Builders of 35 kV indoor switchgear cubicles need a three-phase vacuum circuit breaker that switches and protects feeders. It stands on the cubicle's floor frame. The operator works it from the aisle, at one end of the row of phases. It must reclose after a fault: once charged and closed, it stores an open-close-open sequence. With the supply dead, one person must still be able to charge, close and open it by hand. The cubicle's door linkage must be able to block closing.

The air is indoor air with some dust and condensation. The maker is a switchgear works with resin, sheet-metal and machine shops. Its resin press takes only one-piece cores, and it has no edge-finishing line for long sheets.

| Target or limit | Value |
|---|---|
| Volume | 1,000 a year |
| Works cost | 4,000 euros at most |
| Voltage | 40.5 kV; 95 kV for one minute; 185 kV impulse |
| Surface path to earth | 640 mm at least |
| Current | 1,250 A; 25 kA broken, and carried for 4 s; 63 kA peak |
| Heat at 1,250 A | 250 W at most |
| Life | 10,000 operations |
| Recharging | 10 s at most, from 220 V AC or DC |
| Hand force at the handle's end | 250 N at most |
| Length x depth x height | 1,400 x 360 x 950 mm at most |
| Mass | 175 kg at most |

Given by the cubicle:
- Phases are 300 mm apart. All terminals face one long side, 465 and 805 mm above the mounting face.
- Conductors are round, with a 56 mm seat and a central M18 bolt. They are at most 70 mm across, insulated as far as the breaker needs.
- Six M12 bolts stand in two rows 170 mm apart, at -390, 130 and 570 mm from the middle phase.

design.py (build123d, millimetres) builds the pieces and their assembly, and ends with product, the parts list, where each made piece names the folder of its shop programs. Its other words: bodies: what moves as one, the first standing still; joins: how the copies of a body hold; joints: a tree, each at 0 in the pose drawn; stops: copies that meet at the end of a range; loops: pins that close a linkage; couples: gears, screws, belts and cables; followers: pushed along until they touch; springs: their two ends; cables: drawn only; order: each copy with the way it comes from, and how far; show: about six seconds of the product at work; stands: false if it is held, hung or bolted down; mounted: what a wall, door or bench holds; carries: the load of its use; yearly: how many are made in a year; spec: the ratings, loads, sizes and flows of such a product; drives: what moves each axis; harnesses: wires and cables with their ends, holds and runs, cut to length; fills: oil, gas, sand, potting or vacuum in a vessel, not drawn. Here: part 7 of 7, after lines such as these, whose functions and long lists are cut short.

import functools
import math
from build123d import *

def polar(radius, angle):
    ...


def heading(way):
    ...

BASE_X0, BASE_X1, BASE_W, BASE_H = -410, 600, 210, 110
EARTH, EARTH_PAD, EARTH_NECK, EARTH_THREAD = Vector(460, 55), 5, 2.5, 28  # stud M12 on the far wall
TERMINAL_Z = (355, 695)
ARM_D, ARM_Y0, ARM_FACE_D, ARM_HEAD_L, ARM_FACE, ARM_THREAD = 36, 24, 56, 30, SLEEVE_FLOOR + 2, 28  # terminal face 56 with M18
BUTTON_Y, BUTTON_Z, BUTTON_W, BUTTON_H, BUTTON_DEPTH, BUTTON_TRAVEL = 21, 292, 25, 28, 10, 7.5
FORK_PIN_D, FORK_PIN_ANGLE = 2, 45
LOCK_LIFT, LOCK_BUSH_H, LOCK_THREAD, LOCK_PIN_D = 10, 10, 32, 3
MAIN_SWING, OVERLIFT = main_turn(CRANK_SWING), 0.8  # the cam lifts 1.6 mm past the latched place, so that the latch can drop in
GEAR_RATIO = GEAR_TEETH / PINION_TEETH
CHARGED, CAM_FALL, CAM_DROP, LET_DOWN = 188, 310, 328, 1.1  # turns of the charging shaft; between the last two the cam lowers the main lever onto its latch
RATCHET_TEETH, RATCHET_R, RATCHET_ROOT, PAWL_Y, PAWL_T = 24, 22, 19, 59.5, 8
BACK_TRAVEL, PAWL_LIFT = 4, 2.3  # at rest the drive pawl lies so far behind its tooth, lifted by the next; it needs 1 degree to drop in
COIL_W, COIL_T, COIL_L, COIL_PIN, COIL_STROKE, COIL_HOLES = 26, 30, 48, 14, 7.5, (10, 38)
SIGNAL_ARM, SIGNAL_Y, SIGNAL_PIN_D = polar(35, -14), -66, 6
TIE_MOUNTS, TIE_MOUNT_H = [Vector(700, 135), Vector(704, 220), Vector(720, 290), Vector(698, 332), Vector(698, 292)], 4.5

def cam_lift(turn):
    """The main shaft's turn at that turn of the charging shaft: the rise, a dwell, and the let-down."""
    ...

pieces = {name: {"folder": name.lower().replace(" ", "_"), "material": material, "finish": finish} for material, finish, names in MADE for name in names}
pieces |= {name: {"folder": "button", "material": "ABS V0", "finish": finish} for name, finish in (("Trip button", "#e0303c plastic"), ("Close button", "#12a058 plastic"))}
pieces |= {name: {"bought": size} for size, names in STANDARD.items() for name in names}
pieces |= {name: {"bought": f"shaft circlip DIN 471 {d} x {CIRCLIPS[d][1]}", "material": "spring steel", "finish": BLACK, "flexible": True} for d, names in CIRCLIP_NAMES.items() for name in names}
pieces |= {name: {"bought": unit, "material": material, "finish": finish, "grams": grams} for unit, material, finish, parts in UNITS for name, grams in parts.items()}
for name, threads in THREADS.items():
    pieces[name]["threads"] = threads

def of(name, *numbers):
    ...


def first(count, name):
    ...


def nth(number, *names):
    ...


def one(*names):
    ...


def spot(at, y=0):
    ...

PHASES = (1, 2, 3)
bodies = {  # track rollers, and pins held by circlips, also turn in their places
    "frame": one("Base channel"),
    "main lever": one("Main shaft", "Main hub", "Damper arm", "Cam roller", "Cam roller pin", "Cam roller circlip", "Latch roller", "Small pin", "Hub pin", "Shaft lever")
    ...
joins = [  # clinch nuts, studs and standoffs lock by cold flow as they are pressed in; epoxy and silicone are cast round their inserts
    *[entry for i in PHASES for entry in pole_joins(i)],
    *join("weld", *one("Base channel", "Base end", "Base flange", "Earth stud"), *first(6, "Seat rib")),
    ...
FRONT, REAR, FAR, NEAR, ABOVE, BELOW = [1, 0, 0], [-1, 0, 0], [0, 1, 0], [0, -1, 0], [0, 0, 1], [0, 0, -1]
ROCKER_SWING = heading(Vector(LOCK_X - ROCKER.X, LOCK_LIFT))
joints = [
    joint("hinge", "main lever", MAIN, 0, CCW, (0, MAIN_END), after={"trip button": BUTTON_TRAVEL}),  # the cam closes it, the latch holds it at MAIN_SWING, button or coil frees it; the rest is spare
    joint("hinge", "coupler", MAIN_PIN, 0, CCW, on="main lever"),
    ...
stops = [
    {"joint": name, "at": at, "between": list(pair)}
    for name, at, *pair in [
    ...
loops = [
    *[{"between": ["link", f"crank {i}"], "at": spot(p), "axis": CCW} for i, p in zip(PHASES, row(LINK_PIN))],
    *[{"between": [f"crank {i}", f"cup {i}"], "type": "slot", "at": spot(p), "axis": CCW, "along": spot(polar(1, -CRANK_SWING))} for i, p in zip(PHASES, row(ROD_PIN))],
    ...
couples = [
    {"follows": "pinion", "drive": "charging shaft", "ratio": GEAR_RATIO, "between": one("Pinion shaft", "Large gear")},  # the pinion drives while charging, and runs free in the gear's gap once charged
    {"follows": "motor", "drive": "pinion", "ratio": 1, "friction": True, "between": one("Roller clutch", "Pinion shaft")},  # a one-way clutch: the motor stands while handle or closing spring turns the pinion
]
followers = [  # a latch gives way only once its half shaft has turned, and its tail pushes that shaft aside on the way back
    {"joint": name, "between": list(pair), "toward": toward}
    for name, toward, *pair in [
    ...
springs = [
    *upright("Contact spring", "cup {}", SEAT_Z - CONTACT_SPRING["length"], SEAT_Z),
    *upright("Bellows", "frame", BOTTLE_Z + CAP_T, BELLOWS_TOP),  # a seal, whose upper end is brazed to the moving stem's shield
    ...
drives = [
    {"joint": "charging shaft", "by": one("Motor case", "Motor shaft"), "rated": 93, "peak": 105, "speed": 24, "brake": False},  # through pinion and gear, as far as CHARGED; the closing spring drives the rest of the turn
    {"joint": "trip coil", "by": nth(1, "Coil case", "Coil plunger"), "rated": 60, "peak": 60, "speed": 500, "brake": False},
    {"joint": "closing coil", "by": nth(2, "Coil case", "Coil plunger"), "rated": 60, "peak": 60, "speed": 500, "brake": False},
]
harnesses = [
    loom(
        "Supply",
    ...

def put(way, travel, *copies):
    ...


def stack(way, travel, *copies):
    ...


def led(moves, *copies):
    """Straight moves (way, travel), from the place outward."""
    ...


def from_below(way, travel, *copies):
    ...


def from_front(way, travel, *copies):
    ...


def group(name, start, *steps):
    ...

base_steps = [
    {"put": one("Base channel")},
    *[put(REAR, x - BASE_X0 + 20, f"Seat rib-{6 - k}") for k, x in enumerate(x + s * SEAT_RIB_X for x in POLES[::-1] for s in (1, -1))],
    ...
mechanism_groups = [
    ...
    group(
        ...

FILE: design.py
        put(NEAR, 40, *one("Charge flag", "Switch pad", "Close block")),
        put(REAR, 130, *first(2, "Flag clip")),
        *stack(NEAR, 40, "Stub post-1", "Return spring-5"),
        *[put(NEAR, 50, *nth(k, "Limit switch", "Limit plunger")) for k in (1, 2, 3)],
        put(NEAR, 60, "@signal link"),
        put(spot(polar(1, heading(SIGNAL_ARM) + 90)), 100, "Lever pin-1"),
        put(NEAR, 60, *one("Counter case", "Counter lever")),
        put(NEAR, 60, *first(2, "Switch screw"), *first(2, "Counter screw")),
        *[from_front(FAR, 8, *first(2, name)) for name in ("Switch washer", "Switch nut")],
        put(NEAR, 60, "@motor"),
    ),
]
cabinet_steps = [
    group("floor", "Cabinet floor-1", put(REAR, 10, *first(2, "Cover nut"))),
    group("carrier", "Terminal carrier-1", put(BELOW, 15, *first(2, "Strip nut"))),
    group(
        "cabinet", "Cabinet back-1",
        put(BELOW, 10, *first(4, "Roof nut")),
        put(REAR, 70, *first(4, "Board standoff"), *first(3, "Rectifier stud"), "Bond stud-1"),
        put(BELOW, 30, "@floor"),
        put(NEAR, 20, "Near side-1"),
        put(FAR, 20, "Far side-1"),
        put(FRONT, 150, *first(2, "Lifting pad")),
        put(NEAR, 20, "Shaft boss-1"),
        put(FAR, 20, "Shaft boss-2"),
        put(FRONT, 150, *one("Control board", "Bond washer"), *first(3, "Rectifier")),
        put(FRONT, 150, *first(4, "Board screw"), *first(3, "Rectifier nut"), "Bond nut-1"),
        from_front(FAR, 10, *first(len(TIE_MOUNTS), "Tie mount")),
    ),
    put(FRONT, 80, "@cabinet"),
    from_below(REAR, 30, *of("Flange washer", 5, 6)),
    from_below(REAR, 30, *first(2, "Cabinet bolt")),
    put(FRONT, 190, *of("Flange washer", 7, 8)),
    put(FRONT, 190, *first(2, "Cabinet nut")),
    led([(FRONT, 2.5), (ABOVE, 10.5), (FRONT, 300)], "@mechanism"),
    led([(REAR, 25), (FAR, 15), (BELOW, 130)], *of("Flange washer", 1, 2)),
    from_below(REAR, 25, *of("Flange washer", 3, 4)),
    led([(REAR, 25), (FAR, 15), (BELOW, 130)], *of("Flange bolt", 1, 2)),
    from_below(REAR, 25, *of("Flange bolt", 3, 4)),
    led([(REAR, 20), (ABOVE, 550)], *first(2, "Back bolt")),
    put(NEAR, 20, *first(4, "Side screw")),
    put(NEAR, 320, "Main shaft-1"),
    put(FRONT, 180, "Hub pin-1"),
    from_front(spot(polar(-1, heading(SIGNAL_ARM) + 90)), 62, "Signal cross pin-2"),
    from_below(FAR, 35, "Link pin-1"),
    led([(NEAR, 8), (ABOVE, 15), (NEAR, 120)], "Link circlip-1"),  # through the small window
    from_below(REAR, 50, *one("Damper body", "Damper rod")),
    from_below(REAR, 75, "Damper nut-1"),
    put(BELOW, 40, *first(4, "Opening spring")),  # each is hooked into its anchor and pulled over its pin
    put(ABOVE, 520, *first(3, "Grommet"), *one("Rocker bracket", "Interlock bush")),
    put(ABOVE, 520, "@carrier"),
    put(ABOVE, 500, "Terminal strip-1", *first(2, "Cable clip"), *first(2, "Bracket screw")),
    put(ABOVE, 500, *first(2, "Strip screw"), *first(2, "Carrier screw")),
    *stack(ABOVE, 640, *one("Interlock sleeve", "Interlock rod")),
    *[
        led([(BELOW, 14), (FRONT, 10), (NEAR, 17.5), (FRONT, 3), (ABOVE, rise), (FRONT, 120)], copy) | {"aside": {other: [0, 0, lift] for other in raised}}
        for copy, rise, lift, raised in (("Interlock collar-1", 8, 15, one("Interlock rod")), ("Interlock nut-1", 13, LOCK_LIFT - 1, one("Interlock rod", "Interlock collar")))
    ],
    put(ABOVE, 500, "Rocker fork-1", *first(2, "Rocker collar")),
    group("rocker", "Rocker rod-1", put(NEAR, 260, "Rocker collar-3")),
    put(FAR, 290, "@rocker"),
    put(ABOVE, 500, *first(3, "Collar screw")),
    put(spot(polar(1, FORK_PIN_ANGLE)), 160, "Fork pin-1"),
    led([(FAR, 20), (ABOVE, 500)], "Interlock pin-1"),
    group("front", "Front cover-1", put(BELOW, 10, *first(2, "Tongue nut")), put(FRONT, 30, "Fascia-1"), put(REAR, 40, *first(4, "Fascia screw"), *first(3, "Window pane"))),
    put(FRONT, 60, "@front"),
    put(FRONT, 40, *first(2, "Cover washer")),
    put(FRONT, 40, *first(2, "Cover bolt")),
    put(ABOVE, 500, *first(2, "Roof screw")),
]


PUMP = 3 * 360 / RATCHET_TEETH
CLOSING_TURNS = [189, 193, 205, 218, 230, *range(240, 262, 4), 262, 286, 292, 298, CAM_FALL]


def cycle(start, closer, tripper, stroke):
    return [
        {"move": {"charging shaft": start + CHARGED}, "seconds": 0.9, "steady": True},
        {"move": {closer: stroke}, "seconds": 0.2},
        *[{"move": {"charging shaft": start + turn, "main lever": cam_lift(turn)}, "seconds": 0.03, "steady": True} for turn in CLOSING_TURNS],
        {"move": {"charging shaft": start + 360}, "seconds": 0.15, "steady": True},
        {"move": {"main lever": MAIN_SWING, closer: 0}, "seconds": 0.3},
        {"move": {tripper: stroke}, "seconds": 0.2},
        {"move": {"main lever": 0}, "seconds": 0.3},
        {"move": {tripper: 0}, "seconds": 0.15},
    ]


show = [
    {"move": {"rocker": ROCKER_SWING}, "seconds": 0.25},
    {"move": {"rocker": 0}, "seconds": 0.25},
    {"move": {"handle": BACK_TRAVEL + PUMP, "charging shaft": PUMP / GEAR_RATIO}, "seconds": 0.5},
    {"move": {"handle": 0}, "seconds": 0.4},
    *cycle(0, "close button", "trip button", BUTTON_TRAVEL),
    *cycle(360, "closing coil", "trip coil", COIL_STROKE),
]

product = {
    "name": "40.5 kV indoor vacuum circuit breaker",
    "yearly": 1000,
    "pieces": pieces,
    "bodies": bodies,
    "joins": joins,
    "joints": joints,
    "stops": stops,
    "loops": loops,
    "couples": couples,
    "followers": followers,
    "springs": springs,
    "drives": drives,
    # Main circuit, 40.5 kV 1250 A, each pole: upper terminal arm, hub, fixed stem, cup and disc; moving disc, cup and stem, flexible link, hub, lower arm.
    # Three control supplies, 220 V AC or DC, each fused at 2 A in the cubicle: terminal strip, grommet in the roof, a rectifier on the back wall, a varistor on the control board.
    # Motor, 0.5 A: strip 6 and 7, limit switches 1 and 2 (DC types, normally closed, in series, plus on their common tabs).
    # Closing coil, 1 A: strip 8 and 9, anti-pump relay, limit switch 3 (normally open), auxiliary deck 1 (normally closed), which breaks the current, interlock switch.
    # The raised interlock opens that circuit and picks up the relay, so that a standing command does not close when it is lowered.
    # Motor and closing coil each have a freewheel diode on the control board, behind all their switches.
    # Trip coil, 1 A: strip 10 and 11, auxiliary deck 2 (normally open).
    # Signals: auxiliary decks 3 and 4 to strip 13 to 20, decks 7 and 8 to strip 25 to 32; decks 5 and 6 are spare.
    # Earth: stud M12 on the base; cabinet, mechanism and cover through bolts with serrated washers, and masked faces; strip 12 to the stud M5 in the cabinet.
    "cables": [],
    "harnesses": harnesses,
    "fills": [{"in": f"Ceramic-{i}", "of": "vacuum", "litres": 1.4} for i in PHASES],
    "carries": [{"on": of("Terminal arm", 4, 5, 6), "newtons": 1500}],  # the busbars, 500 N on each
    "order": base_steps + mechanism_groups + cabinet_steps,
    "show": show,
    "stands": False,
    "mounted": one("Base channel"),
    "spec": {
        "volts": 40500, "amps": 1250, "hz": 50, "ka": 25, "bil_kv": 185, "watts_lost": 190, "cooling": "AN",
        "size": [1246, 322, 859],
        "grams": 155000,
        "loads": [
            {"joint": "handle", "newtons": 250},
            {"on": "Terminal arm-5", "newtons": 500, "way": FAR, "at": [0, ARM_FACE, BASE_H + TERMINAL_Z[1]]},  # a busbar's pull
            {"on": "Terminal arm-5", "newtons": 900, "way": FRONT, "at": [0, ARM_FACE, BASE_H + TERMINAL_Z[1]]},  # between the phases, at 63 kA peak
        ],
        "mates": [*[[copy, "M18"] for copy in first(6, "Terminal arm")], ["Earth stud-1", "stud M12", spot(EARTH, BASE_W / 2 + EARTH_PAD), FAR]],
    },
}
